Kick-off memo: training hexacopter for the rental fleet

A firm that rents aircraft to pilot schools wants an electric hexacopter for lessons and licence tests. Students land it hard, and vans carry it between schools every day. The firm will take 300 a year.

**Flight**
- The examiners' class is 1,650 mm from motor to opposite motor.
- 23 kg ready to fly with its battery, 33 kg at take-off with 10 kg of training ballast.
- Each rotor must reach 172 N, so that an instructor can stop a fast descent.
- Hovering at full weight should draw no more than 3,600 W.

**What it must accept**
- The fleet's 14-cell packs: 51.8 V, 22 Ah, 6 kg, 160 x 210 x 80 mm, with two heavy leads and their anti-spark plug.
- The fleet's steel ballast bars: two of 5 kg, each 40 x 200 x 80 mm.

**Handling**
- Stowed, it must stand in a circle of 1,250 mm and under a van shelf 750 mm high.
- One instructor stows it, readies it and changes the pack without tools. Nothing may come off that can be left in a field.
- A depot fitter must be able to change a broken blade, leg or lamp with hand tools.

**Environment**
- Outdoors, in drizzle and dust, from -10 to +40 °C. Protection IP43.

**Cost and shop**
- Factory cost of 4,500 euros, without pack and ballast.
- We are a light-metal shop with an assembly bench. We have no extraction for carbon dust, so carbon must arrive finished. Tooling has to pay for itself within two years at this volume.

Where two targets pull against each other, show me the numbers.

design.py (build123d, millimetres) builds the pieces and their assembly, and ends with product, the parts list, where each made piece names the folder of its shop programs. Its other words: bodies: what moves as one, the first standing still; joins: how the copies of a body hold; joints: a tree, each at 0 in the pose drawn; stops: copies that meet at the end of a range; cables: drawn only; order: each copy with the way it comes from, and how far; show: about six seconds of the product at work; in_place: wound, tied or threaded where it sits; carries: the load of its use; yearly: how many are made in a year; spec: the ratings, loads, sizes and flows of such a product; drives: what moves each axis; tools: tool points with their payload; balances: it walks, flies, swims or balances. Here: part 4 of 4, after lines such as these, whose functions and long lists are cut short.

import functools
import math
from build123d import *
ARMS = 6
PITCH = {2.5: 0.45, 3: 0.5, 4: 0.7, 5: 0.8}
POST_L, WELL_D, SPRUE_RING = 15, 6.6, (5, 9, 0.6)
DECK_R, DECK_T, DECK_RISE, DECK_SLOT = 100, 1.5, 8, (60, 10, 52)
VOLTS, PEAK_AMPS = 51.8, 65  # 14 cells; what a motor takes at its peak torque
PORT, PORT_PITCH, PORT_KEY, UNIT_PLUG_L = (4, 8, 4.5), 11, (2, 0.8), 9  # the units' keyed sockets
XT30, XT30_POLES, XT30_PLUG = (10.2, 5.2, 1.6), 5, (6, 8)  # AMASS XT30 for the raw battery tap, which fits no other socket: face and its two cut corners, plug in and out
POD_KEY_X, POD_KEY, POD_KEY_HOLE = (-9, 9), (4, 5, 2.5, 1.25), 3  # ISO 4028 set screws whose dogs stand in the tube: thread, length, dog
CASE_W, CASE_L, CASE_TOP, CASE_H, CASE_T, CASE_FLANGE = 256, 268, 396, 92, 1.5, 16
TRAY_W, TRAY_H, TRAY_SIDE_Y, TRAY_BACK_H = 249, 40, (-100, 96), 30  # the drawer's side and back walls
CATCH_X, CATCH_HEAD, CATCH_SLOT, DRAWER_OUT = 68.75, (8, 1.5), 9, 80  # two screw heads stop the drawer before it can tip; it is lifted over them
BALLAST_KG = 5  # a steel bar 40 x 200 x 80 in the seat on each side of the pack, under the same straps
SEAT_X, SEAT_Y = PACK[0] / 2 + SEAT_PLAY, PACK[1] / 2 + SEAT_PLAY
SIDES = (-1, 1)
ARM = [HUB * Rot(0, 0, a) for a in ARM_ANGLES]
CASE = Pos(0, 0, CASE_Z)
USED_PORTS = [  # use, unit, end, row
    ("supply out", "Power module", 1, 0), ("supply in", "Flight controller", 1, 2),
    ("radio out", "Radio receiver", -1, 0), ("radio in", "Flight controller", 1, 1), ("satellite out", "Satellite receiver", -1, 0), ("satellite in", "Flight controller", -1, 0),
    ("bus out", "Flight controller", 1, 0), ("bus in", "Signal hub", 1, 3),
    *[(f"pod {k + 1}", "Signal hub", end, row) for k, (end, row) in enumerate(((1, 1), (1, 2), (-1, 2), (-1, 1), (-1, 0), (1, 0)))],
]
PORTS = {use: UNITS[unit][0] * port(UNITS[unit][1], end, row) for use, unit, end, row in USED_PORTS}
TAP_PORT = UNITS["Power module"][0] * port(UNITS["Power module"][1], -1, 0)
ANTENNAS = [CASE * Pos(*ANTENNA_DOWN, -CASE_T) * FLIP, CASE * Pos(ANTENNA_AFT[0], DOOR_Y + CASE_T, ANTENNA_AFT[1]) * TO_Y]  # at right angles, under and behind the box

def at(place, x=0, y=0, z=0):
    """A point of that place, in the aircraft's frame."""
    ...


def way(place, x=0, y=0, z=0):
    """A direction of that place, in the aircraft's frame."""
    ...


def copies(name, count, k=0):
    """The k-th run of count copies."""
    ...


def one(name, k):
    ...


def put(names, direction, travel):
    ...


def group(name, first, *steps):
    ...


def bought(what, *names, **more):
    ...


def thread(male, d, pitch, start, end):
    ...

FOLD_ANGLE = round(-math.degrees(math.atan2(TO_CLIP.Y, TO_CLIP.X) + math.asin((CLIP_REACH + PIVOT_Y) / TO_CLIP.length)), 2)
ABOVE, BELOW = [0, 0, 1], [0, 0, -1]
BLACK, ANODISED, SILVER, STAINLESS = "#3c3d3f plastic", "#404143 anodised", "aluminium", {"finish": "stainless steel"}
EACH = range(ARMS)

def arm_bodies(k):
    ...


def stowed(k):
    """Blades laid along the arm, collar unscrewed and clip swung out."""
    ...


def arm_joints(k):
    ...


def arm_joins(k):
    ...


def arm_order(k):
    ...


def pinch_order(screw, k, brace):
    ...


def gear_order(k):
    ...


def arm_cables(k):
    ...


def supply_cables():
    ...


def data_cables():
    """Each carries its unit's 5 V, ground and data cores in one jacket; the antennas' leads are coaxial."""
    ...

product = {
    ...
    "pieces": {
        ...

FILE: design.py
        **bought("lithium polymer battery pack 14S 51.8 V 22 Ah 25C with protection board, fuse, thermistor and 6 AWG leads", "Battery pack", material="ABS", finish="black plastic", grams=6000),
        **bought("hook-and-loop battery strap 20 x 800", "Battery strap", material="fabric", finish="black fabric", grams=17, flexible=True),
        **bought("rubber cable bush for two 7.5 mm leads, 30 mm hole, 3 mm panel", "Grommet", material="rubber", finish="black rubber", grams=7, flexible=True),
        **bought("rubber grommet for a 6.5 mm hole, 6.5 x 3.9, 3 mm panel", "Phase grommet", material="rubber", finish="black rubber", grams=0.3, flexible=True),
        **bought("rubber edge trim for 1.5 mm sheet, 45 long", "Edge trim", material="rubber", finish="black rubber", grams=0.7, flexible=True),
        **bought("self-adhesive EVA foam pad 150 x 30 x 3", "Foam pad", material="foam", finish="black rubber", grams=1.4),
        **bought("rubber blanking plug for an 8 mm hole", "Blanking plug", material="rubber", finish="black rubber", grams=0.5),
        **bought("aluminium round spacer M3 x 15, threaded, outside 6", "Canopy post", material="aluminium", finish="plain aluminium", grams=0.9, threads=[thread(False, 3, PITCH[3], [0, 0, 0], [0, 0, POST_L])]),
        **bought("aluminium round spacer M3 x 6, plain, outside 6", "Board spacer", material="aluminium", finish="plain aluminium", grams=0.3),
        **bought("male-female hexagon standoff M3 x 8 + 6, 5.5 across flats, brass", "Deck standoff", material="brass", finish="brass", grams=1.8,
                 threads=[thread(True, 3, PITCH[3], [0, 0, -0.75], [0, 0, -6]), thread(False, 3, PITCH[3], [0, 0, DECK_RISE], [0, 0, DECK_RISE - 6])]),
        **bought("shoulder screw 6 x 20, M5, ISO 7379, 12.9, zinc flake ISO 10683", "Blade bolt", material="alloy steel 12.9", finish="zinc steel", grams=8.2, threads=[thread(True, 5, PITCH[5], [0, 0, -2.4], [0, 0, -9.5])]),
        **bought("captive knurled thumb screw M4 with thin shank and nylon locking patch, head 16 x 3.5", "Door screw", material="stainless steel 303", grams=6.3, threads=[thread(True, 4, PITCH[4], [0, 0, -0.7], [0, 0, -5.2])], **STAINLESS),
        **bought("press-in sleeve 9 x 6 with tapped lip, for captive screw M4 in 1.5 mm sheet", "Screw sleeve", material="stainless steel 303", grams=2.5, **STAINLESS),
        **bought("socket screw with extra low head M4 x 8, head 8 x 1.5, stainless steel", "Catch screw", material="stainless steel 304", grams=1.3, threads=[thread(True, 4, PITCH[4], [0, 0, 0], [0, 0, -8])], **STAINLESS),
        **bought("set screw with dog point ISO 4028 M4 x 5, blackened stainless steel", "Key screw", material="stainless steel 304", finish="blackened steel", grams=0.35,
                 threads=[thread(True, POD_KEY[0], PITCH[POD_KEY[0]], [0, 0, 0], [0, 0, POD_KEY[1] - POD_KEY[3]])]),
        **bought("heavy washer DIN 7349 M5, 15 x 2, zinc steel", "Thrust washer", material="mild steel", finish="zinc steel", grams=2.4),
        **bought("plastic washer M6, 6.4 x 18 x 1.6, wide, nylon", "Friction washer", material="PA6", finish="white plastic", grams=0.4),
        **bought("ISO7089 M4", "Head washer", "Nut washer", **STAINLESS), **bought("ISO7089 M5", "Pivot washer"), **bought("ISO2338 3x5", "Tube pin"), **bought("CLINCH M4", "Door nut"), **bought("TAPPING 2.9x9.5", "Shell screw"),
        **bought("ISO4762 M2.5x5", "Controller screw", **STAINLESS), **bought("ISO4762 M3x8", "Lamp screw", **STAINLESS), **bought("ISO4762 M3x20", "Propeller screw", **STAINLESS),
        **bought("ISO4762 M3x30", "Pod screw", **STAINLESS), **bought("ISO4762 M4x16", "Pinch screw", **STAINLESS), **bought("ISO4762 M4x60", "Root bolt", **STAINLESS),
        **bought("ISO4762 M5x55", "Pivot bolt", **STAINLESS),
        **bought("ISO7380 M3x5", "Upper clamp screw", **STAINLESS), **bought("ISO7380 M3x6", "Deck screw", "Lower clamp screw", "Base screw", **STAINLESS),
        **bought("ISO7380 M3x8", "Root screw", "Spacer screw", "Post screw", "Canopy screw", **STAINLESS),
        **bought("ISO7380 M3x10", "Plate screw", **STAINLESS), **bought("ISO7380 M3x14", "Tee screw", **STAINLESS), **bought("ISO7380 M3x16", "Board screw", "Bracket screw", "Tail screw", **STAINLESS),
        **bought("ISO7380 M3x30", "Skid bolt", **STAINLESS), **bought("ISO7380 M4x8", "Socket screw", **STAINLESS), **bought("ISO7380 M4x10", "Motor screw", "Sill screw", **STAINLESS),
        **bought("ISO7380 M4x30", "Hanger screw", **STAINLESS), **bought("ISO7380 M4x20", "Brace screw", "Box screw", **STAINLESS), **bought("ISO7380 M4x35", "Leg bolt", **STAINLESS),
        **bought("ISO10642 M4x50", "Clip bolt", **STAINLESS), **bought("ISO7380 M5x10", "Thrust screw", **STAINLESS),
        **bought("ISO10511 M3", "Board nut", "Tee nut", "Skid nut", "Bracket nut", **STAINLESS), **bought("ISO10511 M4", "Root nut", "Leg nut", "Brace nut", "Box nut", **STAINLESS),
        **bought("ISO7040 M5", "Pivot nut", "Blade nut", **STAINLESS), **bought("ISO4035 M6", "Antenna nut", **STAINLESS),
    },
    "bodies": {"frame": ["Bottom plate-1"], **{name: members for k in EACH for name, members in arm_bodies(k).items()}},
    "joins": [
        *[join for k in EACH for join in arm_joins(k)],
        *[[f"{unit}-1", "Deck-1", "glue"] for unit in ("Damping pad", "Power module", "Radio receiver", "Signal hub")],  # adhesive pads
        ["Flight controller-1", "Damping pad-1", "glue"], ["Satellite receiver-1", "Top plate-1", "glue"], ["Vent mesh-1", "Hub shell-1", "glue"],
        *[[one("Unit plug", i), f"{unit}-1", "press"] for i, (_, unit, _, _) in enumerate(USED_PORTS)],  # plugged in by hand and held by their latches
        *[[one("Tee half", i), one("Leg", i // 2), "clamp"] for i in range(8)],
        *[[one("Leg brace", i), leg, "clamp"] for i in range(4) for leg in copies("Leg", 2, i % 2)],
        *[[one(end, k), one("Skid", k), "press"] for end in ("Nose cap", "Tail cap") for k in range(2)],
        *[[clinch, "Box door-1", "press"] for clinch in copies("Door nut", 2)],
        *[[sleeve, "Box floor-1", "press"] for sleeve in copies("Screw sleeve", 2)],
        *[[strap, "Battery pack-1", "tie"] for strap in copies("Battery strap", 2)],  # each is drawn tight round the drawer's side walls and closed by hook and loop
        *[join for pad in copies("Foam pad", 3) for join in ([pad, "Box door-1", "glue"], ["Battery pack-1", pad, "rests"])],  # the straps press it down
        ["Main plug-1", "Main socket-1", "press"], ["Tap plug-1", "Power module-1", "press"],  # plugged in by hand and held by their sprung contacts
        ["Plug bracket-1", "Leg-1", "clamp"], ["Main socket-1", "Plug bracket-1", "glue"], ["Grommet-1", "Bottom plate-1", "snap"],
        ["Plate grommet-1", "Bottom plate-1", "snap"], ["Hood grommet-1", "Box hood-1", "snap"], ["Edge trim-1", "Box door-1", "snap"], ["Edge trim-2", "Box hood-1", "snap"],
    ],
    "joints": [joint for k in EACH for joint in arm_joints(k)],
    "stops": [
        *[{"joint": f"fold {k + 1}", "at": 0, "between": [one("Hinge nose", k), one("Hinge base", k)]} for k in EACH],
        *[{"joint": f"fold {k + 1}", "at": FOLD_ANGLE, "between": [one("Outer tube", k), one("Arm clip", (k - 1) % ARMS)]} for k in EACH],
    ],
    "drives": [{"joint": f"rotor {k + 1}", "by": [one("Stator core", k), one("Magnet ring", k)], "rated": 2.65, "peak": 6.2, "speed": 4300 * 6, "brake": False} for k in EACH],
    "tools": [{"on": "Box door-1", "at": at(CASE, s * (SEAT_X + TRAY_W / 2) / 2, 0, CASE_T), "payload_kg": BALLAST_KG} for s in SIDES],
    # Rails
    #   51.8 V (58.8 V full), 80 A hovering with payload, 150 A climbing, 390 A for 3 s with all six motors at their peak: pack (550 A), its two 6 AWG leads,
    #     main plug and socket (the isolator; 180 A, 400 A for 3 s), two 6 AWG leads, distribution board.
    #   Each pod, 28 A at rated torque and 65 A for 3 s at the peak, where its controller limits it: XT90 on that board (45 A, 90 A peak; plus on the pole marked +), red and black 12 AWG through the arm,
    #     controller board, three 12 AWG phase leads, stator.
    #   12 V, 0.1 A: each controller board's converter, a two-core lead with a plug, lamp board.
    #   5 V, 3 A: distribution board, 2 A fuse, XT30, power module, flight controller, and from there radio receiver, satellite receiver and signal hub.
    # Signals; every cable has a keyed plug at each unit
    #   Power module to flight controller, six cores: 5 V and ground twice, and the voltage monitor's CAN pair.
    #   Two antennas, by coaxial leads, to the radio receiver, and that to the flight controller, five cores: 5 V, ground, S.BUS (sticks and disarm switch), telemetry out and in.
    #   Satellite receiver and compass to flight controller, four cores: 5 V, ground, CAN pair.
    #   Flight controller to signal hub, four cores: 5 V, ground, CAN pair. From there four cores to each controller board: throttle and its return, CAN pair.
    #     The throttle ends in an optocoupler and the pair has no ground core, so that no motor current can take the signal wiring. The hub terminates the bus, which runs at 500 kbit/s.
    #     A 60 V TVS array guards the pair where it enters each controller board.
    #   The motors have no brakes or encoders. The disarm switch takes their throttle away, and a controller that hears nothing for 0.3 s switches its bridge off.
    # The controller boxes are sealed. The hub is vented and drains: the canopy sheds the rain, the boards are varnished, and the units on the deck have sealed cases.
    "cables": [*supply_cables(), *data_cables(), *[lead for k in EACH for lead in arm_cables(k)]],
    # Every screw that has no locknut goes in with threadlocker, which also seals it; the leads are drawn in as the pieces go together, and silicone fills the plate grommet round the antennas' two
    "order": [
        {"put": ["Bottom plate-1"]}, put(["Grommet-1", "Plate grommet-1"], ABOVE, 10), put(copies("Hub spacer", 6), ABOVE, 10), put(copies("Spacer screw", 6), BELOW, 12), put(copies("Board spacer", 3), ABOVE, 60),
        group("board", "Distribution board-1", put(copies("Pod socket", ARMS), ABOVE, 10)),
        put("@board", ABOVE, 60), put(copies("Board screw", 3), ABOVE, 60), put(copies("Board nut", 3), BELOW, 12),
        group("shell", "Hub shell-1", put("Vent mesh-1", ABOVE, 60)), put("@shell", BELOW, 80), put(copies("Shell screw", 4), ABOVE, 70), put(copies("Leg socket", 4), BELOW, 30), put(copies("Socket screw", 12), ABOVE, 70), put(copies("Root clamp", 2 * ARMS), ABOVE, 70),
        put(copies("Root screw", ARMS), BELOW, 12), put(copies("Lower clamp screw", ARMS), BELOW, 12),
        *[step for k in EACH for step in (put(one("Arm collar", k), way(ARM[k], 1), 15), put(one("Inner tube", k), way(ARM[k], 1), 110))],
        group("top", "Top plate-1", put(copies("Canopy post", 6), ABOVE, 10), put(copies("Post screw", 6), BELOW, 12),
              put(copies("Root clamp", 2 * ARMS, 1), BELOW, 10), put(copies("Root screw", ARMS, 1), ABOVE, 12), put(copies("Upper clamp screw", ARMS), ABOVE, 12)),
        put("@top", ABOVE, 40), put(copies("Root bolt", 24), ABOVE, 85), put(copies("Root nut", 24), BELOW, 60), put(copies("Deck standoff", 6), ABOVE, 30),
        group("main socket", "Plug bracket-1", put("Main socket-1", [0, -1, 0], 60)),
        *gear_order(0), *gear_order(1), put("Bracket screw-1", [0, -1, 0], 20), put("Bracket nut-1", [0, 1, 0], 12),
        put(copies("Box hanger", 2), BELOW, 40),
        *[step for k in range(2) for step in pinch_order("Hanger screw", k, 2 + k)],
        group("hood", "Box hood-1", put("Hood grommet-1", ABOVE, 10), put("Edge trim-2", [0, -1, 0], 20)),
        group("box", "Box floor-1", put(copies("Screw sleeve", 2), BELOW, 10), *[step for k, wall in enumerate(ANTENNAS) for step in (put(one("Radio antenna", k), way(wall, z=1), 12), put(one("Antenna nut", k), way(wall, z=-1), 10))], put("@hood", ABOVE, 100)),
        {"put": ["@box"], "path": [[0, 0, 8], [0, 300, 0]]}, put(copies("Box screw", 4), ABOVE, 25), put(copies("Box nut", 4), BELOW, 12),
        put("Box sill-1", BELOW, 10), put(copies("Sill screw", 2) + copies("Catch screw", 2), ABOVE, 15),
        *[step for k in EACH for step in arm_order(k)],
        group("avionics", "Deck-1", put([f"{unit}-1" for unit in ("Damping pad", "Power module", "Radio receiver", "Signal hub")], ABOVE, 10), put("Flight controller-1", ABOVE, 10)),
        put("@avionics", ABOVE, 40), put(copies("Deck screw", 6), ABOVE, 30), put("Satellite receiver-1", ABOVE, 20),
        *[put(one("Unit plug", i), way(mouth, z=1), PORT[0] + 2) for i, mouth in enumerate(PORTS.values())], put("Tap plug-1", way(TAP_PORT, z=1), XT30_PLUG[0] + 2),
        put("Canopy-1", ABOVE, 70), put(copies("Canopy screw", 6), ABOVE, 60),
        *[step for k in EACH for step in (put(f"@propeller {k + 1}", ABOVE, 15), put(copies("Propeller screw", 4, k), ABOVE, 40))],
        # The drawer is loaded and strapped on the bench, and goes in last, as at each change of the pack
        group("drawer", "Box door-1", put(copies("Door nut", 2), ABOVE, 10), put("Edge trim-1", ABOVE, 20), put(copies("Foam pad", 3), ABOVE, 50), put("Battery pack-1", ABOVE, 100),
              {"put": copies("Battery strap", 2), "in_place": "threaded"}),
        {"put": ["@drawer"], "path": [[0, -DRAWER_OUT, 0], [0, 0, CATCH_HEAD[1] + 0.5], [0, DRAWER_OUT - CASE_L, 0]]}, put(copies("Door screw", 2), BELOW, 15), put("Main plug-1", [0, -1, 0], 15),
    ],
    "show": [
        {"light": True, "seconds": 0.5},
        {"move": {f"rotor {k + 1}": 2160 for k in EACH}, "seconds": 3, "steady": True},
        {"move": {name: value for k in EACH for name, value in stowed(k).items()}, "seconds": 1},
        {"move": {f"fold {k + 1}": FOLD_ANGLE for k in EACH}, "seconds": 2},
    ],
    "carries": [{"on": ["Box floor-1"], "newtons": 100}],
    "spec": {"grams": 17000 + 6000, "volts": VOLTS, "watts": 3600, "ip": 43,
             "loads": [{"on": "Motor base-1", "newtons": 172, "way": ABOVE},  # one rotor's full thrust
                       {"on": "Box door-1", "newtons": 500, "way": BELOW}]},  # pack and ballast, at the 3.2 g that six rotors give
}
